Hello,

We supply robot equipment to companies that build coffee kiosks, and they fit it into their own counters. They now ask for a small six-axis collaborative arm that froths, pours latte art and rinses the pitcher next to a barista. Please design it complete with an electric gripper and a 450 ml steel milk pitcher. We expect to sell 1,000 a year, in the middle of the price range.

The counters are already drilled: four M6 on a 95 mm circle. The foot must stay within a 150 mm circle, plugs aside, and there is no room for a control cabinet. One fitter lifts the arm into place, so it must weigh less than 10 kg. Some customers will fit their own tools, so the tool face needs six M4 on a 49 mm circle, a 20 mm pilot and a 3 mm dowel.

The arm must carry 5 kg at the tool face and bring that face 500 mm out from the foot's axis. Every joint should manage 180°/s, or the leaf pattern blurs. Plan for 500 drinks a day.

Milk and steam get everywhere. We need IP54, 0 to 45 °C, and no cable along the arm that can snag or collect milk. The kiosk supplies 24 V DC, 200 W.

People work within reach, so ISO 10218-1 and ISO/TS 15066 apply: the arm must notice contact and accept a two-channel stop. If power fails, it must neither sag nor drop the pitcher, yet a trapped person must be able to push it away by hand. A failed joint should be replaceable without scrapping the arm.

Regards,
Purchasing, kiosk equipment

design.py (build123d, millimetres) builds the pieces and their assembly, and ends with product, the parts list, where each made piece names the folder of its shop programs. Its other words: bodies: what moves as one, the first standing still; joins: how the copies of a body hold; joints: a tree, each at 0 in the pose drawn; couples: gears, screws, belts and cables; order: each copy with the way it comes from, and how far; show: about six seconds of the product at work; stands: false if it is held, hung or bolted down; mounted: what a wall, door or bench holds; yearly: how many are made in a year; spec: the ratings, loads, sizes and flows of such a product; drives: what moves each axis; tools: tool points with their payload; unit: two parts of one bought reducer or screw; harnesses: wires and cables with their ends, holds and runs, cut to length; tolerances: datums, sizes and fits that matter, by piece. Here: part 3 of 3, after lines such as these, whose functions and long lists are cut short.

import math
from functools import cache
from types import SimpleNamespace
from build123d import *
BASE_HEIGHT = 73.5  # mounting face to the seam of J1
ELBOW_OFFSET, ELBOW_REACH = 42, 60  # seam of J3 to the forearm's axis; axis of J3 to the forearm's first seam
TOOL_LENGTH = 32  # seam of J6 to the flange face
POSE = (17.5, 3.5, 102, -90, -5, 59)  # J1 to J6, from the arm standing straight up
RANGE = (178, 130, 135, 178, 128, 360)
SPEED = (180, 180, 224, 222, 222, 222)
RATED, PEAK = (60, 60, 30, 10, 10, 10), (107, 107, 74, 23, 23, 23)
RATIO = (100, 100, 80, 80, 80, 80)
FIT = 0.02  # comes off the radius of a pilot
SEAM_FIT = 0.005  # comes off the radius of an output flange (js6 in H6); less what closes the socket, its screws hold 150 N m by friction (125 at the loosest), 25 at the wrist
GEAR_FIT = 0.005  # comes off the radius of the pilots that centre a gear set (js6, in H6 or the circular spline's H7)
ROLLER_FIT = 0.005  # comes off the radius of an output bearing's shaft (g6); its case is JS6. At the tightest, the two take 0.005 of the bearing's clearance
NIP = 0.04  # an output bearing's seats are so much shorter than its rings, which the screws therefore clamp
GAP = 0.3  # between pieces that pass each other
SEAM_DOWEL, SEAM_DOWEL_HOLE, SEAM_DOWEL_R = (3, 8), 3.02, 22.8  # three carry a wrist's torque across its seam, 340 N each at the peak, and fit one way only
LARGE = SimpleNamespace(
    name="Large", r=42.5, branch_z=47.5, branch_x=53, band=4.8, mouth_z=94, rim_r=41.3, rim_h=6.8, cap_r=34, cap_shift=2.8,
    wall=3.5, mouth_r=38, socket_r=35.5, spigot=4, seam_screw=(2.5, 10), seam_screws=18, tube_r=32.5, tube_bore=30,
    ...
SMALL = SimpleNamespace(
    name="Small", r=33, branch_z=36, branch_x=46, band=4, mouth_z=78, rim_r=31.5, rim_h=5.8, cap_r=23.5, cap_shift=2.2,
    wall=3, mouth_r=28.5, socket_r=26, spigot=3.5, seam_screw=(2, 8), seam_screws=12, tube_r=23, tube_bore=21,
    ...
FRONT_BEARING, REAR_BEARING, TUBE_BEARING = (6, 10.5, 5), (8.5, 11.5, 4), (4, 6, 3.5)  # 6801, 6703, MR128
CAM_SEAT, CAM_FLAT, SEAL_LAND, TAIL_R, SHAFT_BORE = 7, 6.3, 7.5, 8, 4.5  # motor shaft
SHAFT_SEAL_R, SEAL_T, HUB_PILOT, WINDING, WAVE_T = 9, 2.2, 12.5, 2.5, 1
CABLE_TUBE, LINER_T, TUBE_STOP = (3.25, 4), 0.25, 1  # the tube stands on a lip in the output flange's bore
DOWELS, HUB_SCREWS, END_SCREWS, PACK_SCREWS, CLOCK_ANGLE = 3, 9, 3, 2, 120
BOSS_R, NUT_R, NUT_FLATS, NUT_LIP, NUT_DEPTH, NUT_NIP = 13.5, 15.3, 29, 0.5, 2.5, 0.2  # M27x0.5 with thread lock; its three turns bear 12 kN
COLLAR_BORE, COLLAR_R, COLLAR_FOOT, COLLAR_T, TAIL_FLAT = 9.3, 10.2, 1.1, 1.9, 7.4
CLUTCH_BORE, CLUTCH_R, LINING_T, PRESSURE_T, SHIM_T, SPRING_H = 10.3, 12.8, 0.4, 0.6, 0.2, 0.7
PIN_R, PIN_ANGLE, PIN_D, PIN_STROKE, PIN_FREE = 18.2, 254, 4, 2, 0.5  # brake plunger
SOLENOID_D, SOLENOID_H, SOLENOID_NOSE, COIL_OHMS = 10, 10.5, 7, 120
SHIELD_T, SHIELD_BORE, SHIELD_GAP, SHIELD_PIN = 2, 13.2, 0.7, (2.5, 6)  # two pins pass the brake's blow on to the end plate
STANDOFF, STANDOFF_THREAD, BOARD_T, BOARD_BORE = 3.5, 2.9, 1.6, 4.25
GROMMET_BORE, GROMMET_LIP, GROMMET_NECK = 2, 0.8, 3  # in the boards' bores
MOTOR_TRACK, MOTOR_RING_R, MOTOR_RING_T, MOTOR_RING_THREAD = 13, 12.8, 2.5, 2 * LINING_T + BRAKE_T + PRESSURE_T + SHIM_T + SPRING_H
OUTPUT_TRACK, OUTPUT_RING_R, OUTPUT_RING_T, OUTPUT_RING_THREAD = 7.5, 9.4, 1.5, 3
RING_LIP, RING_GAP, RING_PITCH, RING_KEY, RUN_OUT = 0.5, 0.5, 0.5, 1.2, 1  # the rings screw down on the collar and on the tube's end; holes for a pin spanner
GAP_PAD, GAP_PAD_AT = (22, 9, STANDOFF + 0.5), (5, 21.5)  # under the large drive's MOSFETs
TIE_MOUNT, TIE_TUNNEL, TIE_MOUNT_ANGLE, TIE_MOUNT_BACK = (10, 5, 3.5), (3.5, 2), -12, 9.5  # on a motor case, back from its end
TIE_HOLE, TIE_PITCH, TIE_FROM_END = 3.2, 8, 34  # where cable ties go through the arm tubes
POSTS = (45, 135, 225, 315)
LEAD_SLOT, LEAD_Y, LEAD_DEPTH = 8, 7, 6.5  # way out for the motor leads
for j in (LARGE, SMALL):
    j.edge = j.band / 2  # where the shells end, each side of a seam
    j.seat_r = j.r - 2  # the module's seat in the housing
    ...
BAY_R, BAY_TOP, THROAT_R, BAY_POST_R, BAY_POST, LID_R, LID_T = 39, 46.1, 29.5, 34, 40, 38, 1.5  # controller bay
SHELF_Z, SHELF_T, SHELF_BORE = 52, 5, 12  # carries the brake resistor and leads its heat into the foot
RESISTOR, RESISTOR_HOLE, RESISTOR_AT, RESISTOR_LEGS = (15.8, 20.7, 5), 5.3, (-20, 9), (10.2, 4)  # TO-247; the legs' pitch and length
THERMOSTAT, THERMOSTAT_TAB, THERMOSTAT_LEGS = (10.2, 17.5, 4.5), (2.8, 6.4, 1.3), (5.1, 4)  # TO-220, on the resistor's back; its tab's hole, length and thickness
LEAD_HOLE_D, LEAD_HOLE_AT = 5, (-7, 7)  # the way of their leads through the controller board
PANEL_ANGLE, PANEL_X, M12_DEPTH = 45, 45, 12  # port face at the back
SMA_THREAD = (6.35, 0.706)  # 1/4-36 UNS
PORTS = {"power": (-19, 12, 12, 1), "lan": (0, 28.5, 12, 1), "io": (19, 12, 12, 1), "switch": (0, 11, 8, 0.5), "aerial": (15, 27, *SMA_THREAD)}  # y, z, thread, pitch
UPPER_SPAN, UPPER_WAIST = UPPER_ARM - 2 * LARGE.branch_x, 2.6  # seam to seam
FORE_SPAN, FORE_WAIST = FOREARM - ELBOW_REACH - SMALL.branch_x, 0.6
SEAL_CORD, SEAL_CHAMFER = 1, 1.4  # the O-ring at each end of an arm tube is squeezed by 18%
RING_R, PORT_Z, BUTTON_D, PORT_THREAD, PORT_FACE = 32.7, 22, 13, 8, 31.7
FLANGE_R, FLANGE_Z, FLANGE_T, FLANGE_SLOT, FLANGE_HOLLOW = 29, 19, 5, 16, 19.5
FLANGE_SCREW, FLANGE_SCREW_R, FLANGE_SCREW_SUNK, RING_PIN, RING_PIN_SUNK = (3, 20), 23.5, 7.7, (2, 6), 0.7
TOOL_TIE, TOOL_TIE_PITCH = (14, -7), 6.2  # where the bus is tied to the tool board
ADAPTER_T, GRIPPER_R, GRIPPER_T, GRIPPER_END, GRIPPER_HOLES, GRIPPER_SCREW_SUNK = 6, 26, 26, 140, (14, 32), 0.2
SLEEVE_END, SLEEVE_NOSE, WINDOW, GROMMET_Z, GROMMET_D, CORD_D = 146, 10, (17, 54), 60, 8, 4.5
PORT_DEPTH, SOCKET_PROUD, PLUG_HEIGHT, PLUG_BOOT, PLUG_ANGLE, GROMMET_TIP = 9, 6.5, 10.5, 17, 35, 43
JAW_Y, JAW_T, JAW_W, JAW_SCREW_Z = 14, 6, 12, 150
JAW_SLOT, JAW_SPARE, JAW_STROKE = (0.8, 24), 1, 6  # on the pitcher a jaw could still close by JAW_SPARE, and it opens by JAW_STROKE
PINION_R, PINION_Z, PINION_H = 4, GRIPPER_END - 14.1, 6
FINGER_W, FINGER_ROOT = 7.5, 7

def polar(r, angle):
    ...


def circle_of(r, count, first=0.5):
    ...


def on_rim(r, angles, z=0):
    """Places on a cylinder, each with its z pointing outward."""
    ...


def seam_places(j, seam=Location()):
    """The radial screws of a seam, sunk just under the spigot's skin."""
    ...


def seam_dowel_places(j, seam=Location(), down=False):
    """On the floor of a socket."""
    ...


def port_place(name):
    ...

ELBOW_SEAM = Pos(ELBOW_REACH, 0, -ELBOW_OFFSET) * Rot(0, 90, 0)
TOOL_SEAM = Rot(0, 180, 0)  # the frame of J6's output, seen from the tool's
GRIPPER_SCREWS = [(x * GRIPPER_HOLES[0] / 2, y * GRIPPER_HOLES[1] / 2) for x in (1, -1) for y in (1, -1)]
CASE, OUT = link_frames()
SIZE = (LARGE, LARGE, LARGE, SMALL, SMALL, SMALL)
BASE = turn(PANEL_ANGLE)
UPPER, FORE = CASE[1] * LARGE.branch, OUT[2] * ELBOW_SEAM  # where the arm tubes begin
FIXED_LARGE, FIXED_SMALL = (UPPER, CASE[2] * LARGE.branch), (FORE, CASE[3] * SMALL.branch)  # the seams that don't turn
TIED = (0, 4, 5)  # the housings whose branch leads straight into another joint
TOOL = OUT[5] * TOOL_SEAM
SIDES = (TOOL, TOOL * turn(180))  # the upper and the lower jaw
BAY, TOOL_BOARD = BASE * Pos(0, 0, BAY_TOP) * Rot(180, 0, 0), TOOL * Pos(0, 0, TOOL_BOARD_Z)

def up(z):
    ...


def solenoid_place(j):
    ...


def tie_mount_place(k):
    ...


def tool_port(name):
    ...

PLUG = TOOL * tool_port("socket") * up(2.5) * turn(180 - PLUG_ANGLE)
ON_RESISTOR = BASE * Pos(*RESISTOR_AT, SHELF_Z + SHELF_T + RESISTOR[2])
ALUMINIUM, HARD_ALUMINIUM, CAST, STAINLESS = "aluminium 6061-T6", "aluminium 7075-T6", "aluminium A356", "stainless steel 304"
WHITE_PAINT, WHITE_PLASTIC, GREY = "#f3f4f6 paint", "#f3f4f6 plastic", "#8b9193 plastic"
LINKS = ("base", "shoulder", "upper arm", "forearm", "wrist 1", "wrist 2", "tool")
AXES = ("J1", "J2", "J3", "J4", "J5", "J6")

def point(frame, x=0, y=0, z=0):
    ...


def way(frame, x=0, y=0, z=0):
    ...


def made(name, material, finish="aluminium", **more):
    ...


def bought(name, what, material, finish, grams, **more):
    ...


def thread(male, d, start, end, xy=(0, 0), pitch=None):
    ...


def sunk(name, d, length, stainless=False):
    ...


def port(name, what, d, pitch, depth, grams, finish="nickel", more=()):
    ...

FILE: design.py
def joint_pieces(j, reducer, motor, grams):
    n, (bore, r, width) = j.name + " ", j.bearing
    roller = f"crossed roller bearing {2 * bore:g}x{2 * r:g}x{width}, width 0/-0.02, radial clearance 0.005 to 0.015"
    tail = thread(True, 2 * TAIL_R, j.tail_z, j.back_z + COLLAR_T - RUN_OUT, pitch=RING_PITCH)
    boss = thread(True, 2 * BOSS_R, j.rear_z + NUT_NIP, j.rear_z + NUT_DEPTH, pitch=RING_PITCH)
    tube_end = thread(True, 2 * CABLE_TUBE[1], j.tube_end, j.tube_end - OUTPUT_RING_THREAD - RUN_OUT, pitch=RING_PITCH)
    return {
        **made(n + "housing", CAST, WHITE_PAINT), **made(n + "cap rim", "TPE", GREY), **made(n + "cap", "ABS", WHITE_PLASTIC), **made(n + "band", "silicone", GREY),
        **made(n + "trim ring", ALUMINIUM, "#85898f anodised aluminium"), **made(n + "output flange", HARD_ALUMINIUM), **made(n + "cable tube", STAINLESS, "stainless steel", threads=[tube_end]),
        **made(n + "retainer", HARD_ALUMINIUM), **made(n + "gear case", HARD_ALUMINIUM), **made(n + "carrier", HARD_ALUMINIUM), **made(n + "motor case", ALUMINIUM),
        **made(n + "motor shaft", HARD_ALUMINIUM, threads=[tail]), **made(n + "end plate", ALUMINIUM, threads=[boss]), **made(n + "shield", "structural steel S355", "zinc steel"), **made(n + "drive board", "FR4", "green plastic"),
        **bought(n + "circular spline", reducer, "steel", "steel", grams[0], threads=[thread(False, j.gear_screw[0], 0, j.gear_t, xy) for xy in circle_of(j.gear_screw_r, j.gear_screws, 0)]),
        **bought(n + "flexspline", reducer, "steel", "steel", grams[1]), **bought(n + "wave generator", reducer, "steel", "steel", grams[2]),
        **bought(n + "stator", motor, "steel", "copper", grams[3]), **bought(n + "rotor", motor, "steel", "nickel", grams[4]),
        **bought(n + "output bearing inner", roller, "steel", "steel", grams[5]), **bought(n + "output bearing outer", roller, "steel", "steel", grams[5]),
        **bought(n + "output seal", f"rotary shaft seal {2 * j.land_r:g}x{2 * j.lip_r:g}x{SEAL_T} NBR", "rubber NBR", "black rubber", 1),
        **bought(n + "brake spring", "wave spring {}x0.35, {} waves, free height {}".format(CLUTCH_RING, *j.brake_spring), "spring steel", "steel", 0.5, flexible=True),
        **bought(n + "liner", "nylon cable bush 6x6.5 with a lip, cut to length", "PA6", "white plastic", 0.4),
        **bought(n + "standoff", f"hexagon standoff M2.5x{STANDOFF}, stud 5", "steel", "nickel", 0.5, threads=[thread(True, 2.5, 0, -5), thread(False, 2.5, STANDOFF, STANDOFF - STANDOFF_THREAD)]),
        n + "pack screw": {"bought": "ISO4762 M{}x{}".format(*j.pack_screw)}, n + "clocking pin": {"bought": "ISO2338 {}x{}".format(*j.clock_pin)},
        n + "O-ring": {"bought": f"ORING {2 * j.flex_r + 3.2:g}x0.8"}, n + "arm seal": {"bought": f"ORING {2 * (j.socket_r - SEAL_CORD):g}x{SEAL_CORD}"}, n + "dowel": {"bought": "ISO2338 {}x{}".format(*j.dowel)},
        n + "module screw": {"bought": f"ISO4762 M2.5x{j.bolt_length}"}, n + "cup screw": {"bought": "ISO4762 M{}x{}".format(*j.boss_screw)},
        **sunk(n + "hub screw", *j.hub_screw), **sunk(n + "spline screw", *j.gear_screw), **sunk(n + "seam screw", *j.seam_screw), **sunk(n + "arm screw", *j.seam_screw)}


CLUTCH_RING = f"{2 * CLUTCH_BORE:g}x{2 * CLUTCH_R:g}"
SOLENOID = f"pull solenoid 24 V 1.2 W held by PWM, {COIL_OHMS} ohm, full voltage to pull in, with return spring of 0.05 to 0.65 N, hardened 4 mm pin and nose for blows of 800 N, for a pin brake of 2 N m"
GRIPPER = "servo parallel gripper 24 V 15 W 140 N, rack and pinion, with spring-applied holding brake 1.1 N m, encoder and RS485"
# Every screw goes in with thread lock, and those through the outer skin with sealant under the head
# The thin lip seals, the liners, the brakes' linings, shims and springs, and the encoder rings are made to order by their suppliers.
PIECES = {
    **joint_pieces(LARGE, "strain wave reducer size 20, long cup high-torque set", "frameless brushless motor 64x14, 24 V 0.86 N m 3030 rpm", (85, 35, 70, 210, 42, 42)),
    **joint_pieces(SMALL, "strain wave reducer size 14, long cup high-torque set", "frameless brushless motor 44x8, 24 V 0.2 N m 3000 rpm", (36, 15, 26, 63, 14, 12)),
    **made("Base", ALUMINIUM, "#b4b2bf anodised aluminium"), **made("Base lid", "aluminium 5052-H32"), **made("Controller board", "FR4", "green plastic"),
    **made("Elbow drive board", "FR4", "green plastic"), **made("Tool joint drive board", "FR4", "green plastic"),
    **made("Brake collar", HARD_ALUMINIUM), **made("Brake disc", "spring steel", "steel"), **made("Pressure plate", "stainless spring steel 301", "stainless steel"),
    **made("Bearing nut", "stainless steel 303", "stainless steel", threads=[thread(False, 2 * BOSS_R, NUT_DEPTH, 0, pitch=RING_PITCH)]),
    **made("Elbow", CAST, WHITE_PAINT), **made("Upper arm tube", ALUMINIUM), **made("Forearm tube", ALUMINIUM),
    **made("Upper arm cover", "ABS", WHITE_PLASTIC), **made("Forearm cover", "ABS", WHITE_PLASTIC), **made("Tool ring", ALUMINIUM), **made("Tool flange", ALUMINIUM),
    **made("Tool board", "FR4", "green plastic"), **made("Gripper adapter", ALUMINIUM), **made("Left sleeve", "ABS", WHITE_PLASTIC), **made("Right sleeve", "ABS", WHITE_PLASTIC),
    **made("Finger", STAINLESS, "stainless steel"), **made("Pitcher grip", ALUMINIUM),
    **made("Upper lug", STAINLESS, "stainless steel"), **made("Lower lug", STAINLESS, "stainless steel"),
    **bought("Pitcher", "milk pitcher 450 ml without handle, coated white", STAINLESS, WHITE_PAINT, 185, inside="stainless steel"),
    "Front bearing inner": {"bought": "BEARING 6801"}, "Front bearing outer": {"bought": "BEARING 6801"},
    **bought("Rear bearing inner", "ball bearing 6703-2RS C3 17x23x4", "steel", "steel", 1.5), **bought("Rear bearing outer", "ball bearing 6703-2RS C3 17x23x4", "steel", "steel", 2.5),
    **bought("Tube bearing inner", "ball bearing MR128-2RS 8x12x3.5", "steel", "steel", 0.4), **bought("Tube bearing outer", "ball bearing MR128-2RS 8x12x3.5", "steel", "steel", 0.7),
    **bought("Wave washer", "bearing preload wave washer 17.8x20.8x0.28, 3 waves, free height 2", "spring steel", "steel", 0.2, flexible=True),
    **bought("Friction lining", f"aramid friction washer {CLUTCH_RING}x{LINING_T}", "phenolic laminate", "brown plastic", 0.1),
    **bought("Brake shim", f"shim ring {CLUTCH_RING}x{SHIM_T}, from a set of 0.05 to 0.4", "steel", "steel", 0.3),
    **bought("Board grommet", "sleeve grommet 4x8.5x1.6", "silicone", "black rubber", 0.25), **bought("Tie mount", "cable tie saddle {}x{}x{}".format(*TIE_MOUNT), "PA6", "white plastic", 0.15),
    **bought("Brake resistor", "thick film power resistor TO-247, 3.3 ohm 100 W, on thermal paste", "ceramic", "black plastic", 3.5), "Resistor screw": {"bought": "ISO4762 M3x12"},
    **bought("Thermostat", "bimetal thermostat TO-220, opens at 90 C, 48 V 0.5 A", "PPS-GF40", "black plastic", 1.5),
    **bought("Gap pad", "thermal gap pad 3 W/mK, self-adhesive, cut to {}x{}x{}".format(*GAP_PAD), "silicone", "blue rubber", 2.4),
    **bought("Lid washer", "sealing washer 3x7x1", "rubber EPDM", "black rubber", 0.05), "Flange seal": {"bought": f"ORING {2 * (FLANGE_R - SEAL_CORD)}x{SEAL_CORD}"},
    **bought("Lid seal", "edge seal strip EPDM 1.2x1.5, cut to length and joined", "rubber EPDM", "black rubber", 0.5),
    **bought("Shaft seal", f"rotary shaft seal 15x18x{SEAL_T} FKM", "rubber FKM", "black rubber", 0.3),
    **bought("Brake solenoid", SOLENOID, "steel", "zinc steel", 6, threads=[thread(True, SOLENOID_NOSE, 0, -SHIELD_T, pitch=0.5)]), **bought("Brake plunger", SOLENOID, "steel", "steel", 0.7),
    **bought("Motor encoder ring", "magnetic encoder ring 20.8x25.6x1 N42SH, 28 axial poles, on a screening steel hub M16x0.5, thread lock", "steel", "dark grey plastic", 8,
             threads=[thread(False, 2 * TAIL_R, -MOTOR_RING_THREAD, GAP, pitch=RING_PITCH)]),
    **bought("Output encoder ring", "magnetic absolute encoder ring 15x18.8x1.5 N42SH, diametral, on a non-magnetic 316 hub M8x0.5, thread lock", "stainless steel 316", "nickel", 3.3,
             threads=[thread(False, 2 * CABLE_TUBE[1], -RING_LIP - OUTPUT_RING_THREAD, -RING_LIP, pitch=RING_PITCH)]),
    **bought("Base standoff", "hexagon standoff M3x40, stud 6", "aluminium", "aluminium", 2.8, threads=[thread(True, 3, 0, -6), thread(False, 3, BAY_POST, BAY_POST - 7)]),

    "Board screw": {"bought": "ISO4762 M2.5x4"}, "Tool board screw": {"bought": "ISO4762 M2.5x6"}, "Lid screw": {"bought": "ISO7380 M3x8"}, "Blanking screw": {"bought": "ISO4026 M4x4"},
    "Adapter screw": {"bought": "ISO4762 M4x12"}, "Flange pin": {"bought": "ISO2338 3x8"}, **bought("Finger pin", "locating pin, cone head 6 x 90 degrees, shank 3x4", STAINLESS, "stainless steel", 0.4),
    **sunk("End screw", 2, 8), **sunk("Gripper screw", 3, 12), **sunk("Finger screw", 4, 12, stainless=True), **sunk("Lug screw", 3, 6, stainless=True),
    "Flange screw": {"bought": "ISO4762 M{}x{}".format(*FLANGE_SCREW)}, "Seam dowel": {"bought": "ISO2338 {}x{}".format(*SEAM_DOWEL)},
    "Shield pin": {"bought": "ISO2338 {}x{}".format(*SHIELD_PIN)}, "Ring pin": {"bought": "ISO2338 {}x{}".format(*RING_PIN), "material": "stainless steel 303", "finish": "stainless steel"},
    **port("Power inlet", "M12 power inlet 24 V 12 A, T-coded, IP67, with leads", 12, 1, M12_DEPTH, 14),
    **port("Ethernet socket", "M12 panel socket 4 pins, D-coded, IP67, with leads", 12, 1, M12_DEPTH, 14),
    **port("IO socket", "M12 panel socket 8 pins, IP67, with leads", 12, 1, M12_DEPTH, 14),
    **port("Power switch", "latching push switch M8 24 V 1 A with ring light, IP65", PORT_THREAD, 0.5, PORT_DEPTH, 4),
    **port("Teach button", "push button M8 24 V 0.5 A, IP65", PORT_THREAD, 0.5, PORT_DEPTH, 4, "chrome"),
    **port("Aerial socket", "SMA bulkhead socket 1/4-36 UNS, front mounting, with U.FL lead", *SMA_THREAD, PORT_DEPTH, 3, "brass"),
    **port("Tool socket", "M8 panel socket 6 pins, IP67, with leads", PORT_THREAD, 0.5, PORT_DEPTH, 5, more=[thread(True, PORT_THREAD, 2.5, SOCKET_PROUD, pitch=1)]),
    **bought("Tool plug", "M8 plug 6 pins, angled, moulded", "PA6", "black plastic", 6, threads=[thread(False, PORT_THREAD, 0, 4, pitch=1)]),
    **bought("Gripper body", GRIPPER, "aluminium", "black plastic", 260, threads=[thread(False, 3, 0, 7, xy) for xy in GRIPPER_SCREWS]),
    **bought("Gripper jaw", GRIPPER, "steel", "steel", 20), **bought("Gripper pinion", GRIPPER, "steel", "steel", 2.4)}


def one(k, name):
    """The copy of a piece in joint k: a piece of one size starts with a small letter, a piece of all six joints with a capital."""
    return many(k, name, 1)[0]


def many(k, name, count):
    name, first = (name, k * count) if name in PIECES else (f"{SIZE[k].name} {name}", k % 3 * count)
    return numbered(name, count, first)


def numbered(name, count, first=0):
    return [f"{name}-{first + n + 1}" for n in range(count)]


def each(k, *names):
    return [one(k, name) for name in names]


DRIVE_BOARDS = [*numbered("Large drive board", 2), "Elbow drive board-1", *numbered("Small drive board", 2), "Tool joint drive board-1"]


def gap_pad(k):
    return ["Gap pad"] if SIZE[k] is LARGE else []


def tie_mounts(k):
    return numbered("Tie mount", 1, TIED.index(k)) if k in TIED else []


def wrist_dowels(k):
    count = len(SIZE[k].seam_dowels)
    return numbered("Seam dowel", count, k % 3 * count)


def case_side(k):
    j = SIZE[k]
    return (each(k, "housing", "cap rim", "cap", "retainer", "output seal", "output bearing outer", "gear case", "flexspline", "motor case", "stator", "end plate", "shield",
                 "Rear bearing outer", "Bearing nut", "clocking pin", "Board grommet", "Shaft seal", "Brake solenoid", *gap_pad(k)) + [DRIVE_BOARDS[k]] + tie_mounts(k) + many(k, "End screw", END_SCREWS)
            + many(k, "module screw", j.bolts) + many(k, "pack screw", PACK_SCREWS) + many(k, "cup screw", j.boss_screws) + many(k, "standoff", 4) + many(k, "Board screw", 4) + many(k, "Shield pin", 2))


def output_side(k):
    j = SIZE[k]
    return (each(k, "output flange", "cable tube", "liner", "output bearing inner", "carrier", "O-ring", "circular spline", "band", "Wave washer", "Front bearing outer", "Tube bearing inner", "Output encoder ring")
            + many(k, "dowel", DOWELS) + many(k, "hub screw", HUB_SCREWS) + many(k, "spline screw", j.gear_screws) + many(k, "seam screw", j.seam_screws) + wrist_dowels(k))


def arm_side(name, j):
    return [f"{name} tube-1", *numbered(f"{name} cover", 2), *numbered(f"{j.name} trim ring", 2), *numbered(f"{j.name} arm seal", 2), *numbered(f"{j.name} arm screw", 2 * j.seam_screws)]


BASE_PORTS = ["Power inlet-1", "Ethernet socket-1", "IO socket-1", "Power switch-1", "Aerial socket-1"]
BODIES = {
    "base": ["Base-1", "Controller board-1", "Board grommet-7", "Brake resistor-1", "Thermostat-1", "Resistor screw-1", "Base lid-1", "Lid seal-1", *numbered("Base standoff", 4), *numbered("Lid washer", 4), *numbered("Lid screw", 4), *BASE_PORTS, *output_side(0)],
    "shoulder": case_side(0) + output_side(1),
    "upper arm": case_side(1) + arm_side("Upper arm", LARGE) + case_side(2),
    "forearm": output_side(2) + ["Elbow-1"] + arm_side("Forearm", SMALL) + case_side(3),
    "wrist 1": output_side(3) + case_side(4),
    "wrist 2": output_side(4) + case_side(5),
    "tool": output_side(5) + ["Tool ring-1", "Tool board-1", "Tool socket-1", "Tool flange-1", "Flange seal-1", "Flange pin-1", *numbered("Blanking screw", 2), "Gripper adapter-1", "Gripper body-1", "Left sleeve-1", "Right sleeve-1", "Tool plug-1",
                              *numbered("Tool board screw", 4), *numbered("Teach button", 2), *numbered("Flange screw", 4), *numbered("Ring pin", 4), *numbered("Adapter screw", 4), *numbered("Gripper screw", 4)],
    "pinion": ["Gripper pinion-1"],
    "upper jaw": ["Gripper jaw-1", "Finger-1", "Finger screw-1", "Finger pin-1"],
    "lower jaw": ["Gripper jaw-2", "Finger-2", "Finger screw-2", "Finger pin-2", "Pitcher grip-1", "Upper lug-1", "Lower lug-1", "Pitcher-1", *numbered("Lug screw", 4)],
    **{f"{axis} rotor": each(k, "motor shaft", "rotor", "wave generator", "Brake collar", "Motor encoder ring", "Front bearing inner", "Rear bearing inner", "Tube bearing outer")
       + each(k, "Pressure plate", "Brake shim", "brake spring") + many(k, "Friction lining", 2) for k, axis in enumerate(AXES)},
    **{f"{axis} disc": each(k, "Brake disc") for k, axis in enumerate(AXES)},
    **{f"{axis} plunger": each(k, "Brake plunger") for k, axis in enumerate(AXES)}}

# The glue is a retaining compound, and epoxy under the tie mounts and linings. The front bearing's outer ring slides in its seat, so that the wave washer preloads the pair with 22 N.
# The output bearing's rings are pushed on by hand; the screws clamp them.
# The cable tube slides in its bearing: with the encoder rings unscrewed, the output side and the brake come off for service.
JOINT_JOINS = (
    ("stator", "motor case", "glue"), ("rotor", "motor shaft", "glue"), ("liner", "cable tube", "glue"), ("cable tube", "output flange", "glue"), ("wave generator", "motor shaft", "glue"),
    ("output seal", "retainer", "press"), ("Shaft seal", "motor case", "press"), ("clocking pin", "motor case", "press"),
    ("Front bearing inner", "motor shaft", "press"), ("Rear bearing inner", "motor shaft", "press"), ("Tube bearing outer", "motor shaft", "press"),
    ("cap rim", "housing", "snap"), ("cap", "cap rim", "snap"))
JOINS = [
    *[[one(k, a), one(k, b), how] for k in range(6) for a, b, how in JOINT_JOINS],
    *[[dowel, hub, "press"] for k in range(6) for dowel in many(k, "dowel", DOWELS) for hub in each(k, "carrier", "output flange")], *[[*each(k, "Gap pad", "shield"), "glue"] for k in range(3)],
    *[[dowel, one(k, "output flange"), "press"] for k in range(6) for dowel in wrist_dowels(k)], *[[dowel, one(k, "end plate"), "press"] for k in range(6) for dowel in many(k, "Shield pin", 2)],
    *[[lining, back, "glue"] for k in range(6) for lining, back in zip(many(k, "Friction lining", 2), each(k, "Brake collar", "Pressure plate"))],
    *[[dowel, hub, "press"] for dowel in numbered("Ring pin", 4) for hub in ("Tool ring-1", "Tool flange-1")],
    *[[*tie_mounts(k), one(k, "motor case"), "glue"] for k in TIED],
    *[["Upper arm tube-1", one(k, "housing"), "glue"] for k in (1, 2)], *[["Forearm tube-1", link, "glue"] for link in ("Elbow-1", one(3, "housing"))],
    *[[cover, f"{arm} tube-1", "snap"] for arm in ("Upper arm", "Forearm") for cover in numbered(f"{arm} cover", 2)],
    ["Left sleeve-1", "Gripper body-1", "snap"], ["Right sleeve-1", "Gripper body-1", "snap"], ["Flange pin-1", "Tool flange-1", "press"],
    ["Finger pin-1", "Finger-1", "press"], ["Finger pin-2", "Finger-2", "press"], ["Lid seal-1", "Base lid-1", "glue"],
    ["Pitcher grip-1", "Finger-2", "clamp"],  # both fingers hold it, by 140 N on their cones; without power the gripper's brake keeps them shut
    ["Upper lug-1", "Pitcher-1", "weld"], ["Lower lug-1", "Pitcher-1", "weld"]]  # the pitcher gets its white coat after this welding


def joint_set(k):
    """An axis, its motor's rotor, and its brake's slipping disc and plunger. J1 and J2 turn their own housing; the others turn their output."""
    axis, at, along, case = AXES[k], point(CASE[k], z=SIZE[k].bearing_z), way(CASE[k], z=1), LINKS[k + (k < 2)]
    return [{"name": axis, "type": "hinge", "on": LINKS[k], "moves": LINKS[k + 1], "at": at, "axis": along, "range": [-RANGE[k] - POSE[k], RANGE[k] - POSE[k]]},
            {"name": f"{axis} rotor", "type": "hinge", "on": case, "moves": f"{axis} rotor", "at": point(CASE[k], z=SIZE[k].rear_z), "axis": along},
            {"name": f"{axis} slip", "type": "hinge", "on": f"{axis} rotor", "moves": f"{axis} disc", "at": point(CASE[k], z=SIZE[k].disc_z), "axis": along,
             "holds_by": [many(k, "Friction lining", 2)[1], one(k, "Brake disc")]},
            {"name": f"{axis} brake", "type": "slide", "on": case, "moves": f"{axis} plunger", "at": point(CASE[k] * solenoid_place(SIZE[k])), "axis": along,
             "range": [-PIN_STROKE, 0], "holds_by": each(k, "Brake solenoid", "Brake plunger")}]


# ---------------------------------------------------------------- order of assembly
def put(names, frame, travel, x=0, y=0, z=0, **more):
    return {"put": [names] if isinstance(names, str) else names, "from": way(frame, x, y, z), "travel": travel, **more}


def screw_in(names, places, **more):
    return [put(name, place, 14, z=1, **more) for name, place in zip(names, places)]


def group(name, first, *steps):
    return {"group": name, "steps": [{"put": [first]}, *steps]}


def build_joint(k):
    """A joint is built, calibrated and run in on the bench."""
    j, axis, (lower_lining, upper_lining) = SIZE[k], AXES[k], many(k, "Friction lining", 2)

    def rear(travel, *names):
        return put([name if name[0] == "@" else one(k, name) for name in names], CASE[k], travel, z=1)

    def front(travel, *names):
        return {**rear(travel, *names), "from": way(CASE[k], z=-1)}

    def screws(name, count, z):
        return put(many(k, name, count), CASE[k], 45, z=z)

    return [
        group(f"{axis} spline", one(k, "circular spline"), front(10, "O-ring"), front(15, "carrier"), screws("spline screw", j.gear_screws, -1)),
        group(f"{axis} bearing", one(k, "gear case"), front(15, "output bearing inner", "output bearing outer")),
        group(f"{axis} output", one(k, "output flange"), *[put(dowel, CASE[k], 10, z=-1) for dowel in wrist_dowels(k)], rear(20, "cable tube"),
              rear(90, "retainer"), rear(90, "output seal"), rear(90, f"@{axis} bearing"), rear(90, f"@{axis} spline"),
              put(many(k, "hub screw", HUB_SCREWS), CASE[k], 90, z=1), put(many(k, "dowel", DOWELS), CASE[k], 90, z=1), rear(90, "Wave washer")),
        group(f"{axis} end plate", one(k, "end plate"), screws("Shield pin", 2, 1), front(10, "Rear bearing inner", "Rear bearing outer"), front(10, "Bearing nut")),
        group(f"{axis} collar", one(k, "Brake collar"), put(lower_lining, CASE[k], 10, z=1)), group(f"{axis} pressure plate", one(k, "Pressure plate"), put(upper_lining, CASE[k], 10, z=-1)),
        group(f"{axis} shaft", one(k, "motor shaft"), front(60, "rotor"), rear(10, "Tube bearing inner", "Tube bearing outer"),
              *[rear(20, name) for name in (f"@{axis} end plate", f"@{axis} collar", "Brake disc", f"@{axis} pressure plate", "Brake shim", "brake spring", "Motor encoder ring")]),
        group(f"{axis} module", one(k, "motor case"), front(25, "clocking pin"), rear(40, "Shaft seal"), rear(40, "stator"), front(45, "flexspline"), screws("cup screw", j.boss_screws, -1),
              rear(70, f"@{axis} shaft"), screws("End screw", END_SCREWS, 1), rear(20, "shield"), screws("standoff", 4, 1), *[rear(20, pad) for pad in gap_pad(k)],
              front(30, "wave generator"), front(20, "Front bearing inner", "Front bearing outer"), front(90, f"@{axis} output"), screws("pack screw", PACK_SCREWS, -1),
              rear(20, "Output encoder ring"), rear(20, "Brake solenoid", "Brake plunger"), front(95, "liner")),
        group(f"{axis} board", DRIVE_BOARDS[k], rear(10, "Board grommet")),
        group(axis, one(k, "housing"), front(110, f"@{axis} module"), screws("module screw", j.bolts, -1),
              *[put(mount, tie_mount_place(k), 25, x=0.6, z=0.8) for mount in tie_mounts(k)], rear(40, f"@{axis} board"), screws("Board screw", 4, 1))]


def close_seam(k):
    j = SIZE[k]
    return [*screw_in(many(k, "seam screw", j.seam_screws), seam_places(j, OUT[k])), {"put": [one(k, "band")], "in_place": "opened"}]


def build_arm(name, j, seams, far_end):
    """The far trim ring waits on the tube while its screws go in."""
    near_screws, far_screws = (numbered(f"{j.name} arm screw", j.seam_screws, first) for first in (0, j.seam_screws))
    (near_ring, far_ring), (near_seal, far_seal) = numbered(f"{j.name} trim ring", 2), numbered(f"{j.name} arm seal", 2)
    return [put(near_seal, seams[0], 20, z=1), put(f"{name} tube-1", seams[0], 20, z=1), *screw_in(near_screws, seam_places(j, seams[0])), put(near_ring, seams[0], 150, z=1), put(far_ring, seams[0], 20, z=1),
            put(far_seal, seams[0], 10, z=1), put(far_end, seams[0], 30, z=1), *screw_in(far_screws, seam_places(j, seams[1]), aside={far_ring: way(seams[1], z=20)}),
            put(f"{name} cover-1", seams[0], 60, y=1), put(f"{name} cover-2", seams[0], 60, y=-1)]


ORDER = [
    *[step for k in range(6) for step in build_joint(k)],
    group("tool end", "Tool ring-1", put("Tool board-1", TOOL, 30, z=1), put(numbered("Tool board screw", 4), TOOL, 30, z=1),
          *screw_in(["Teach button-1", "Teach button-2", "Tool socket-1"], [TOOL * tool_port(name) for name in ("drag", "replay", "socket")])),
    group("gripper", "Gripper adapter-1", put(["Gripper body-1", "Gripper pinion-1", "Gripper jaw-1", "Gripper jaw-2"], TOOL, 20, z=1), put(numbered("Gripper screw", 4), TOOL, 20, z=-1)),
    group("pitcher", "Pitcher-1", put(["Upper lug-1", "Lower lug-1"], TOOL, 20, x=-1), put("Pitcher grip-1", TOOL, 40, x=-1),
          put(numbered("Lug screw", 2), TOOL, 20, y=1), put(numbered("Lug screw", 2, 2), TOOL, 20, y=-1)),
    group("flange", "Tool flange-1", {"put": ["Flange seal-1"], "in_place": "opened"}, put(["Flange pin-1", *numbered("Blanking screw", 2)], TOOL, 10, z=1)),
    group("controller", "Controller board-1", put("Board grommet-7", BAY, 10, z=1)), group("lid", "Base lid-1", put("Lid seal-1", BASE, 5, z=-1)),
    {"put": ["Base-1"]}, put("Brake resistor-1", BASE, 30, z=1), put("Thermostat-1", BASE, 30, z=1), put("Resistor screw-1", BASE, 30, z=1),
    put("@controller", BASE, 60, z=-1), put(numbered("Base standoff", 4), BASE, 60, z=-1), put(BASE_PORTS, BASE, 25, x=1),
    put("@J1", OUT[0], 30, z=1), *close_seam(0), put("@lid", BASE, 10, z=-1), put(numbered("Lid washer", 4), BASE, 5, z=-1), put(numbered("Lid screw", 4), BASE, 14, z=-1),
    put("@J2", OUT[1], 30, z=1), *close_seam(1), *build_arm("Upper arm", LARGE, FIXED_LARGE, "@J3"),
    put("Elbow-1", OUT[2], 30, z=-1), *close_seam(2), *build_arm("Forearm", SMALL, FIXED_SMALL, "@J4"),
    put("@J5", OUT[3], 30, z=-1), *close_seam(3), put("@J6", OUT[4], 30, z=-1), *close_seam(4), put("@tool end", OUT[5], 30, z=-1), *close_seam(5),
    put("@flange", TOOL, 20, z=1), put(numbered("Flange screw", 4), TOOL, 35, z=1), *screw_in(numbered("Ring pin", 4), [TOOL * place for place in on_rim(RING_R, POSTS, PORT_Z)]),
    *[put(one(k, name), CASE[k] * SIZE[k].mouth, 15, z=1) for k in range(6) for name in ("cap rim", "cap")],
    put("@gripper", TOOL, 20, z=1), put(numbered("Adapter screw", 4), TOOL, 135, z=1), put("Left sleeve-1", TOOL, 45, x=1), put("Right sleeve-1", TOOL, 45, x=-1), put("Tool plug-1", PLUG, 10, z=1),
    *[group(f"finger {n}", f"Finger-{n}", put(f"Finger pin-{n}", side, 15, y=-1)) for n, side in enumerate(SIDES, 1)],
    *[step for n, side in enumerate(SIDES, 1) for step in (put(f"@finger {n}", side, 20, z=1), put(f"Finger screw-{n}", side, 30, y=1))],
    put("@pitcher", TOOL, 30, x=1, aside={f"{name}-{n}": way(side, y=JAW_STROKE) for n, side in enumerate(SIDES, 1) for name in ("Gripper jaw", "Finger", "Finger screw", "Finger pin")})]


# Rails: 24 V (20 to 30) from an outside supply, held by the controller to 8.3 A at the inlet, behind a slow 10 A fuse on the controller board, where two MOSFETs in series
#   pass it to the arm. Every board makes its own 3.3 V, 0.6 A. The tool board gives the gripper 24 V, 0.75 A.
# Braking: a chopper puts the resistor in the foot across the bus ("Resistor leads") at 2 V over the supply, as last measured while the arm drew from it: 26 V on 24 V,
#   32 V on 30 V, under the suppressors' 33 V. That is 205 to 310 W against 200 W from a hard stop, and 12 W on average. The processor opens both stop channels if the
#   chopper conducts for 0.5 s; without it, a thermostat on the resistor ("Thermostat leads") opens channel A, and so the supply.
# Slow fuses where wire or contacts get smaller: 4 A on the elbow's board (each pole on two AWG24 wires and two 3 A contacts), 3 A on J4 and J5 (AWG22, 3 A contacts),
#   2 A on J6 (AWG26, 2 A contacts); 1 A for RELEASE, 0.5 A before the power switch.
# Bus: one power pair and one CAN FD pair run from the controller through all six drive boards to the tool board ("Bus 1" to "Bus 7"), ended by 120 ohms at both ends.
#   A fifth wire, RELEASE, goes as far as J6: it feeds the brake coils and enables the gate drivers. Ties hold the bus on both sides of each joint, so no twist reaches a contact.
# Motors: three half bridges on each joint's drive board, plug J3 ("J1 motor" ...). Brakes: a low-side switch on the same board, plug J4 ("J1 brake" ...).
#   The brakes are released one after the other: a coil gets the full bus for 0.1 s, and is then held at 12 V by PWM.
# Encoders: two chips under each drive board read the motor's and the output's magnet ring; they need no cable. Contact is sensed from the phase currents.
# Stop button: outside, with two separate channels on the IO socket ("IO leads"). Each cuts the supply and RELEASE by MOSFETs of its own, so the bridges go off and the brakes
#   drop in even while a falling load feeds the bus. The processor reads both channels and the switched nodes, tries each channel alone before it starts, and holds a stop until it is reset.
# Power switch: feeds the controller's 3.3 V ("Switch leads"). Teach buttons: inputs of the tool board. Gripper: RS485 from the tool board ("Gripper cord"). No fan.
BUS_NETS = "+24V GND CANH CANL RELEASE"
TWIN_BUS_NETS = BUS_NETS + " GND +24V"  # on the two-row plugs, which have a second contact for each pole
BUS_WIRE, BUS_AMPS = (18, 18, 18, 24, 22, 22, 26), (8.3, 6.5, 4.5, 3, 2.3, 1.6, 0.8)
BAY_PLUGS = {"power": (14.5, 17), "arm": (-3, 16), "resistor": (-25, 0), "thermostat": (-10.5, -0.5), "lan": (31, 0), "io": (19, -13), "switch": (29.5, 11.5), "radio": (-2, -27)}
RADIO_SOCKET = (5.6, 4.2, 2.1)  # from the middle of the radio module
TOOL_PLUGS = {"bus": (15, 7), "socket": (-13, 0), "drag": (0, 13), "replay": (0, -13)}


def points(frame, *places):
    return [point(frame, *place) for place in places]


def leads(copy, frame, at, out, row, pitch):
    return {"on": copy, "by": "lead", "at": point(frame, *at), "out": way(frame, *out), "row": way(frame, *row), "pitch": pitch}


def port_leads(copy, place, depth, count, r):
    """The wires that a panel part comes with, on a circle at its inner end."""
    pins = {str(n): point(place, *xy, -depth) for n, xy in enumerate(circle_of(r, count, 0), 1)}
    return {"on": copy, "by": "lead", "at": point(place, z=-depth), "out": way(place, z=-1), "pins": pins}


def harness(name, after, a, b, run, wires, holds=None):
    """Pin to like pin; wires are (net, AWG, colour, amps)."""
    return {"name": name, "after": after, "ends": {"a": a, "b": b}, "holds": holds or {}, "runs": [["a", *run, "b"]],
            "wires": [[net, f"a.{n}", f"b.{n}", f"AWG{awg} PTFE flex {colour}", amps] for n, (net, awg, colour, amps) in enumerate(wires, 1)]}


def board_plug(board_copy, ref, **more):
    return {"board": board_copy, "ref": ref, **more}


def drive_plug(k, ref, **more):
    """The contacts of J1 and J3 are threaded without their housing."""
    if ref in ("J1", "J2"):
        more["keyed"] = "each reaches only its own header"
        if k < 2 or (k, ref) == (2, "J2"):
            more["amps"] = 8.5  # Micro-Fit contacts for AWG18
    return board_plug(DRIVE_BOARDS[k], ref, fitted_in_place=ref in ("J1", "J3"), **more)


def down_the_tube(k):
    j = SIZE[k]
    return points(CASE[k], (0, 0, j.tube_bearing_z), (0, 0, j.tube_z - 1))


def to_the_grommet(k, length=None):
    return [length or SIZE[k].tube_lead, point(CASE[k], -4.5, 0, SIZE[k].board_z + 8.5)]


def into_the_branch(k):
    j = SIZE[k]
    return points(CASE[k], *[(x, j.branch_plug[1], j.board_z + z) for x, z in j.lead_loop])


def tie(copy, frame, at, along=(0, 0, 1), **more):
    return {"tie": copy, "at": point(frame, *at), "along": way(frame, *along), **more}


def grommet_tie(copy, frame, **more):
    return tie(copy, frame, (0, 0, BOARD_T + GROMMET_LIP + GROMMET_NECK / 2), **more)


def in_grommet(k, **more):
    return grommet_tie(one(k, "Board grommet"), CASE[k] * up(SIZE[k].board_z), **more)


def on_motor_case(k):
    """This tie is closed through the open branch, before the next joint comes."""
    return tie(*tie_mounts(k), tie_mount_place(k), (0, 0, TIE_MOUNT[2] + SIZE[k].r / 22), (1, 0, 0))


def tube_tie(copy, j, frame, z):
    # the tie's two holes are closed with silicone afterwards
    return tie(copy, frame, (*polar(j.tube_bore - j.r / 22, j.tie_side), z))


def bus(n, after, a, b, run, **holds):
    twin = n == 4
    awg, amps, signal = BUS_WIRE[n - 1], BUS_AMPS[n - 1] / (1 + twin), 22 if n < 4 else 26
    power = [("+24V" if n < 4 else "+24V_OUT>+24V", awg, "red", amps), ("GND", awg, "black", amps)]
    release = [("RELEASE", signal, "orange", round(0.2 + 0.05 * (6 - n), 2))] if n < 7 else []
    return harness(f"Bus {n}", after, a, b, run, power + [("CANH", signal, "yellow", 0.05), ("CANL", signal, "green", 0.05)] + release + power[::-1] * twin, holds)


def joint_leads(k):
    j, frame, after = SIZE[k], CASE[k], f"@{AXES[k]} board"
    top, pin_at = j.shield_z + SHIELD_T + SOLENOID_H, polar(PIN_R, PIN_ANGLE)
    winding = leads(one(k, "stator"), frame, (math.sqrt((j.stator[1] - 1) ** 2 - LEAD_Y ** 2), LEAD_Y, j.stack_z + j.stator[2] + 1.3), (1, 0, 0), (0, 1, 0), 1.8)
    loop = points(frame, (j.barrel_r + 4, LEAD_Y, j.shield_z), *[(x, j.motor_plug[1], j.board_z + z) for x, z in j.lead_loop[::-1]])
    plugged = after
    if j is LARGE:  # this plug goes in before the board is seated, and its slack lies in the branch
        plugged, loop = f"@{AXES[k]} module", points(frame, (41, LEAD_Y + 4, j.end_z - 10), (41, LEAD_Y + 12, j.end_z - 6)) + loop
    coil = leads(one(k, "Brake solenoid"), frame, (*pin_at, top), (0, 0, 1), (1, 0, 0), 1.25)
    return [harness(f"{AXES[k]} motor", plugged, winding, drive_plug(k, "J3"), [j.motor_lead, *loop], [(f"PHASE_{p}", j.phase[0], colour, j.phase[1]) for p, colour in zip("ABC", ("brown", "blue", "white"))]),
            harness(f"{AXES[k]} brake", after, coil, drive_plug(k, "J4"), [j.brake_lead, point(frame, 0, pin_at[1] - 1, top + 7)], [("RELEASE", 26, "orange", 0.2), ("BRAKE_COIL", 26, "black", 0.2)])]


def bay_leads(name, copy, port, ref, depth, r, length, wires):
    """The crimped leads go through the port's hole, and get their housing at the bay's mouth; only the Ethernet housing passes the hole."""
    (x, y), (side, z, *_) = BAY_PLUGS[port], PORTS[port]
    bow = point(BASE, min(x + 3, PANEL_X - depth - 7), (side - y) / 2, z + 6)
    return harness(name, "Aerial socket-1", port_leads(copy, BASE * port_place(port), depth, len(wires), r), board_plug("Controller board-1", ref, fitted_in_place=port != "lan"), [length, bow], wires)


def tool_leads(name, copy, port, ref, r, run, wires, **plug):
    place = TOOL * tool_port(port)
    return harness(name, "Tool socket-1", port_leads(copy, place, PORT_DEPTH, len(wires), r), board_plug("Tool board-1", ref, **plug), run, wires)


def resistor_leads():
    (x, y), (pitch, leg), z = RESISTOR_AT, RESISTOR_LEGS, SHELF_Z + SHELF_T + RESISTOR[2] / 2
    legs = {**leads("Brake resistor-1", BASE, (x, y + RESISTOR_HOLE - RESISTOR[1] - leg, z), (0, -1, 0), (1, 0, 0), pitch), "by": "solder"}
    run = [95, *points(BASE, (-14, -22, z + 1), (-7, -13, z + 2)), *points(BAY, (*LEAD_HOLE_AT, -6), (*LEAD_HOLE_AT, 10), (-15, 3, 27))]
    return harness("Resistor leads", "@controller", legs, board_plug("Controller board-1", "J6", fitted_in_place=True), run, [("+24V", 18, "red", 2), ("CHOPPER", 18, "blue", 2)])


def thermostat_leads():
    pitch, leg = THERMOSTAT_LEGS
    legs = {**leads("Thermostat-1", ON_RESISTOR, (0, THERMOSTAT_TAB[0] - THERMOSTAT[1] - leg, THERMOSTAT[2] / 2), (0, -1, 0), (1, 0, 0), pitch), "by": "solder"}
    run = [88, *points(ON_RESISTOR, (6, -29, 3), (14, -22, 3)), *points(BAY, (*LEAD_HOLE_AT, -6), (*LEAD_HOLE_AT, 10), (-8, 3, 18))]
    return harness("Thermostat leads", "@controller", legs, board_plug("Controller board-1", "J7", fitted_in_place=True), run, thin("THERMOSTAT GND"))


def thin(nets, amps=0.05):
    return [(net, 26, colour, amps) for net, colour in zip(nets.split(), ("brown", "blue", "white", "black", "grey", "pink", "green", "yellow"))]


LAN_NETS, IO_NETS = "LAN_TX+ LAN_RX+ LAN_TX- LAN_RX-", "STOP_A RETURN_A STOP_B RETURN_B RS485_A RS485_B INPUT GND"
SWITCH_NETS, TOOL_NETS = "LOGIC_24V SWITCHED LAMP GND", "TOOL_24V GND RS485_A RS485_B INPUT OUTPUT"
HARNESSES = [
    *[lead for k in range(6) for lead in joint_leads(k)],
    bus(1, "@J1", drive_plug(0, "J1"), board_plug("Controller board-1", "J2"), [*to_the_grommet(0), "top", 126, *down_the_tube(0), "foot", 39, *points(BAY, (0, 0, 17), (-1.5, 8, 25))],
        top=in_grommet(0), foot=grommet_tie("Board grommet-7", BAY)),
    bus(2, "@J1 board", drive_plug(1, "J1", after="@J2"), drive_plug(0, "J2"), [*to_the_grommet(1), "top", 118, *down_the_tube(1), "case", LARGE.branch_lead, *into_the_branch(0)[::-1]],
        top=in_grommet(1, after="@J2"), case=on_motor_case(0)),
    bus(3, "Upper arm tube-1", drive_plug(1, "J2"), drive_plug(2, "J2", after="@J3"), [72, *into_the_branch(1), "near", 62, "far", 72, *into_the_branch(2)[::-1]],
        near=tube_tie("Upper arm tube-1", LARGE, UPPER, TIE_FROM_END), far=tube_tie("Upper arm tube-1", LARGE, UPPER, UPPER_SPAN - TIE_FROM_END)),
    bus(4, "Forearm tube-1", drive_plug(2, "J1"), drive_plug(3, "J2", after="@J4"),
        [*to_the_grommet(2, 23), "top", 220, *down_the_tube(2), point(OUT[2], 15, 0, 5 - ELBOW_OFFSET), "near", 54, "far", 93, *into_the_branch(3)[::-1]],
        top=in_grommet(2), near=tube_tie("Forearm tube-1", SMALL, FORE, TIE_FROM_END), far=tube_tie("Forearm tube-1", SMALL, FORE, FORE_SPAN - TIE_FROM_END)),
    *[bus(k + 2, f"{joint} board", drive_plug(k, "J1", after=joint), drive_plug(k + 1, "J2"), [*to_the_grommet(k), "top", 103, *down_the_tube(k), "case", SMALL.branch_lead, *into_the_branch(k + 1)[::-1]],
          top=in_grommet(k, after=joint), case=on_motor_case(k + 1)) for k, joint in ((3, "@J5"), (4, "@J6"))],
    bus(7, "@tool end", drive_plug(5, "J1"), board_plug("Tool board-1", "J1"),
        [*to_the_grommet(5), "top", 124, *down_the_tube(5), *points(TOOL_BOARD, (0, 0, 6), (5, -8, 11), (11, -13, 6)), "tool", 8],
        top=in_grommet(5), tool=tie("Tool board-1", TOOL_BOARD, (*TOOL_TIE, BOARD_T + 1.3), (0, 1, 0))),
    resistor_leads(), thermostat_leads(),
    bay_leads("Power leads", "Power inlet-1", "power", "J1", M12_DEPTH, 2, 32, [("VIN", 18, "red", 8.3), ("GND", 18, "black", 8.3)]),
    bay_leads("Ethernet leads", "Ethernet socket-1", "lan", "J3", M12_DEPTH, 2, 17, thin(LAN_NETS)),
    bay_leads("IO leads", "IO socket-1", "io", "J4", M12_DEPTH, 2.7, 38, thin(IO_NETS)),
    bay_leads("Switch leads", "Power switch-1", "switch", "J5", PORT_DEPTH, 1.5, 38, thin(SWITCH_NETS, 0.2)),
    {"name": "Aerial lead", "after": "Aerial socket-1", "runs": [["a", 46, point(BASE, 17, 16, 31), "b"]], "cables": [{"kind": "coax", "d": 1.13, "from": "a", "to": "b"}],
     "ends": {"a": leads("Aerial socket-1", BASE * port_place("aerial"), (0, 0, -PORT_DEPTH), (0, 0, -1), (1, 0, 0), 1),
              "b": {"on": "Controller board-1", "by": "U.FL", "at": point(BAY * Pos(*BAY_PLUGS["radio"], BOARD_T), *RADIO_SOCKET), "out": way(BAY, z=1), "exit": way(BAY, y=1)}}},
    tool_leads("Tool socket leads", "Tool socket-1", "socket", "J2", 1.8, [28, *points(TOOL, (-13, 5, 23.5), (-7, 3, 23.5))], thin(TOOL_NETS, 0.7), fitted_in_place=True),
    tool_leads("Drag button leads", "Teach button-1", "drag", "J3", 0.8, [15], thin("DRAG GND")),
    tool_leads("Replay button leads", "Teach button-2", "replay", "J4", 0.8, [15], thin("REPLAY GND")),
    {"name": "Gripper cord", "after": "Tool plug-1", "runs": [["a", 125, *points(TOOL, (-50, -37, 70), (-20, -62, 66)), "b"]],
     "ends": {"a": {"on": "Tool socket-1", "drawn": "Tool plug-1", "by": "M8 6", "at": point(PLUG, PLUG_BOOT, 0, PLUG_HEIGHT), "out": way(PLUG, x=1)},
              "b": {"on": "Gripper body-1", "by": "mould", "at": point(TOOL, 0, -GROMMET_TIP, GROMMET_Z), "out": way(TOOL, y=-1)}},
     "cables": [{"kind": "6x0.14 black cable", "d": CORD_D, "from": "a", "to": "b", "cores": [[net, str(n), str(n), colour, amps] for n, (net, _, colour, amps) in enumerate(thin(TOOL_NETS, 0.7), 1)]}]}]


def socket_tolerances(*seams, more=()):
    bores, (first, place) = [point(seam, j.socket_r, 0, -2.5) for j, seam in seams], seams[0]
    return {"general": "ISO 2768-mK", "datums": [point(place, 0, 1 - first.socket_r, -first.spigot), bores[0]], "features": [*[{"at": at, "size": "H6"} for at in bores], *more]}


def dowel_tolerances(j, seam, z):
    """Any module fits any socket: the dowels' holes are placed from the seam's pilot."""
    return [{"at": point(place, z=z), "size": "H6", "position": 0.015} for place in seam_dowel_places(j, seam)]


def length_tolerance(datum, face, band=0.03, more=()):
    return {"general": "ISO 2768-mK", "datums": [datum], "features": [{"at": face, "place": band}, *more]}


def barrel_tolerances(j):
    """A housing's ledge and the shell's edge that the seam's screws pass; both are cut in one set-up."""
    return [{"at": [j.bolt_r, 0, j.ledge_z], "place": 0.02}, {"at": [j.r - 0.8, 0, j.edge], "place": 0.02}]


def joint_tolerances(j):
    """Held closer than turning usually does: the output bearing's nip and seats, the pilots of seam and gear set, and the lengths that set the wave washer's room,
    the encoder rings' gap and the way of the seam's screws."""
    n, middle, tube = j.name + " ", (j.bearing_z + j.hub_z) / 2, CABLE_TUBE[0] + 0.2
    inner, outer, stop = [j.bearing[0] - ROLLER_FIT, 0, middle], [j.bearing[1], 0, middle], [tube, 0, j.tube_z + TUBE_STOP]
    spline = [j.flex_r + 1 - GEAR_FIT, 0, j.gear_z + 0.4]
    return {n + "output flange": {"general": "ISO 2768-fH", "datums": [[0, j.bearing[0] - 0.6, j.hub_z], inner],
                                  "features": [{"at": inner, "size": "h6"}, {"at": [j.socket_r - SEAM_FIT, 0, 2], "size": "js6"}, {"at": [j.bearing[0] + 0.6, 0, j.bearing_z + NIP], "place": 0.015},
                                               {"at": stop, "place": 0.03}, *dowel_tolerances(j, Location(), 2), {"at": [HUB_PILOT, 0, j.hub_z - 1.5], "size": "H6"},
                                               *[{"at": point(place, z=-2), "position": 0.1} for place in on_rim(j.socket_r, j.seam_angles)]]},
            n + "carrier": {"general": "ISO 2768-mK", "datums": [[0, j.land_r - 0.6, j.hub_z], spline],
                            "features": [{"at": spline, "size": "js6"}, {"at": [HUB_PILOT - GEAR_FIT, 0, j.hub_z - 0.8], "size": "js6", "position": 0.025}]},
            n + "gear case": {"general": "ISO 2768-fH", "datums": [[j.bearing[1] + 1.5, 0, j.bearing_z], outer],
                              "features": [{"at": outer, "size": "JS6"}, {"at": [j.bearing[1] - 0.8, 0, j.hub_z - NIP], "place": 0.015},
                                           {"at": [j.cup_r - GEAR_FIT, 0, j.hub_z + 0.6], "size": "js6", "position": 0.025}]},
            n + "cable tube": length_tolerance(stop, [tube, 0, j.tube_end]),
            n + "motor case": length_tolerance([*polar(j.bolt_r, 60), j.hub_z], [0, j.stator[1] + 2, j.end_z],
                                               more=[{"at": [j.cup_r, 0, j.hub_z + 1], "size": "H6"}, {"at": [j.boss_r, 0, j.web_z - 0.4], "size": "H6"}, {"at": [*polar(j.bolt_r, 60), j.ledge_z], "place": 0.02}]),
            n + "motor shaft": length_tolerance([0, REAR_BEARING[0] + 0.5, j.rear_z], [0, FRONT_BEARING[0] + 0.3, j.gear_z + 1])}


TOLERANCES = {
    **joint_tolerances(LARGE), **joint_tolerances(SMALL), "Base": socket_tolerances((LARGE, up(BASE_HEIGHT))),
    "Tool ring": socket_tolerances((SMALL, TOOL_SEAM), more=[{"at": [FLANGE_R, 0, TOOL_LENGTH - 1.5], "size": "H7"}, *dowel_tolerances(SMALL, TOOL_SEAM, -2)]),
    "Tool flange": {"general": "ISO 2768-mK", "features": [{"at": [FLANGE_R - FIT, 0, TOOL_LENGTH - 1.5], "size": "h7"}]},
    "Finger": length_tolerance([JAW_SCREW_Z, JAW_Y - 3, -FINGER_W / 2], [JAW_SCREW_Z, JAW_Y - 3, FINGER_W / 2], 0.01),
    **{f"{j.name} housing": socket_tolerances((j, j.branch), more=dowel_tolerances(j, j.branch, -2) + barrel_tolerances(j)) for j in (LARGE, SMALL)},
    "Elbow": socket_tolerances((LARGE, Location()), (SMALL, ELBOW_SEAM)),
    "together": [["Tool ring", "Tool flange"], *[[f"{j.name} {a}", f"{j.name} {b}"] for j in (LARGE, SMALL) for a, b in (("carrier", "output flange"), ("shield", "end plate"))]]}

product = {
    "name": "Six-axis collaborative robot arm for latte art",
    "yearly": 1000,
    "pieces": PIECES,
    "bodies": BODIES,
    "joins": JOINS,
    # The ranges are the controller's; in poses where the wrist or the tool would meet the arm, it stops short.
    "joints": [*[joint for k in range(6) for joint in joint_set(k)],
               {"name": "grip", "type": "hinge", "on": "tool", "moves": "pinion", "at": point(TOOL, z=PINION_Z), "axis": way(TOOL, z=1), "range": [0, math.degrees(JAW_STROKE / PINION_R)]},
               *[{"name": name, "type": "slide", "on": "tool", "moves": name, "at": point(side, y=JAW_Y, z=GRIPPER_END), "axis": way(side, y=1), "range": [0, JAW_STROKE]}
                 for name, side in zip(("upper jaw", "lower jaw"), SIDES)]],
    # With the flexspline held, the circular spline follows the motor at 1 to (ratio + 1).
    "couples": [*[{"follows": f"{axis} rotor", "drive": axis, "ratio": (RATIO[k] + 1) * (-1 if k < 2 else 1), "between": each(k, "wave generator", "flexspline" if k < 2 else "circular spline"), "unit": True} for k, axis in enumerate(AXES)],
                *[{"follows": name, "drive": "grip", "ratio": math.radians(PINION_R), "between": [jaw, "Gripper pinion-1"], "unit": True} for name, jaw in zip(("upper jaw", "lower jaw"), numbered("Gripper jaw", 2))]],
    "drives": [*[{"joint": axis, "by": each(k, "stator", "rotor"), "rated": RATED[k], "peak": PEAK[k], "speed": SPEED[k], "brake": True} for k, axis in enumerate(AXES)],
               {"joint": "grip", "by": ["Gripper body-1", "Gripper pinion-1"], "rated": 1.1, "peak": 1.1, "speed": 280, "brake": True}],
    "tools": [{"on": "Tool flange-1", "at": point(TOOL, z=TOOL_LENGTH), "payload_kg": 5}],
    "tolerances": TOLERANCES,
    "harnesses": HARNESSES,
    "order": ORDER,
    "show": [{"move": {"J4": -16, "J6": -43}, "seconds": 0.8},  # level the pitcher
             {"move": {"J1": 50, "J2": 22, "J3": -8, "J4": -2, "J5": -25}, "seconds": 1.4},  # carry it to the cup
             {"move": {"J6": 20}, "seconds": 0.8},  # pour
             {"move": {"J5": -17, "J6": 27}, "seconds": 0.3}, {"move": {"J5": -33, "J6": 34}, "seconds": 0.3}, {"move": {"J5": -25, "J6": 42}, "seconds": 0.3},  # draw the leaf
             {"move": {"J1": 15, "J2": 18, "J3": 27, "J4": 61, "J5": 0, "J6": 122}, "seconds": 1.5},  # turn it over above the rinser
             {"move": {"J1": 0, "J2": 0, "J3": 0, "J4": 0, "J5": 0, "J6": 0}, "seconds": 1.5}],
    "stands": False,
    "mounted": ["Base-1"],
    "spec": {"grams": 7940, "volts": 24, "watts": 200, "ip": 54, "celsius": [0, 45],
             "mates": [["Base-1", "PCD 95"], ["Tool flange-1", "PCD 49"]]}}
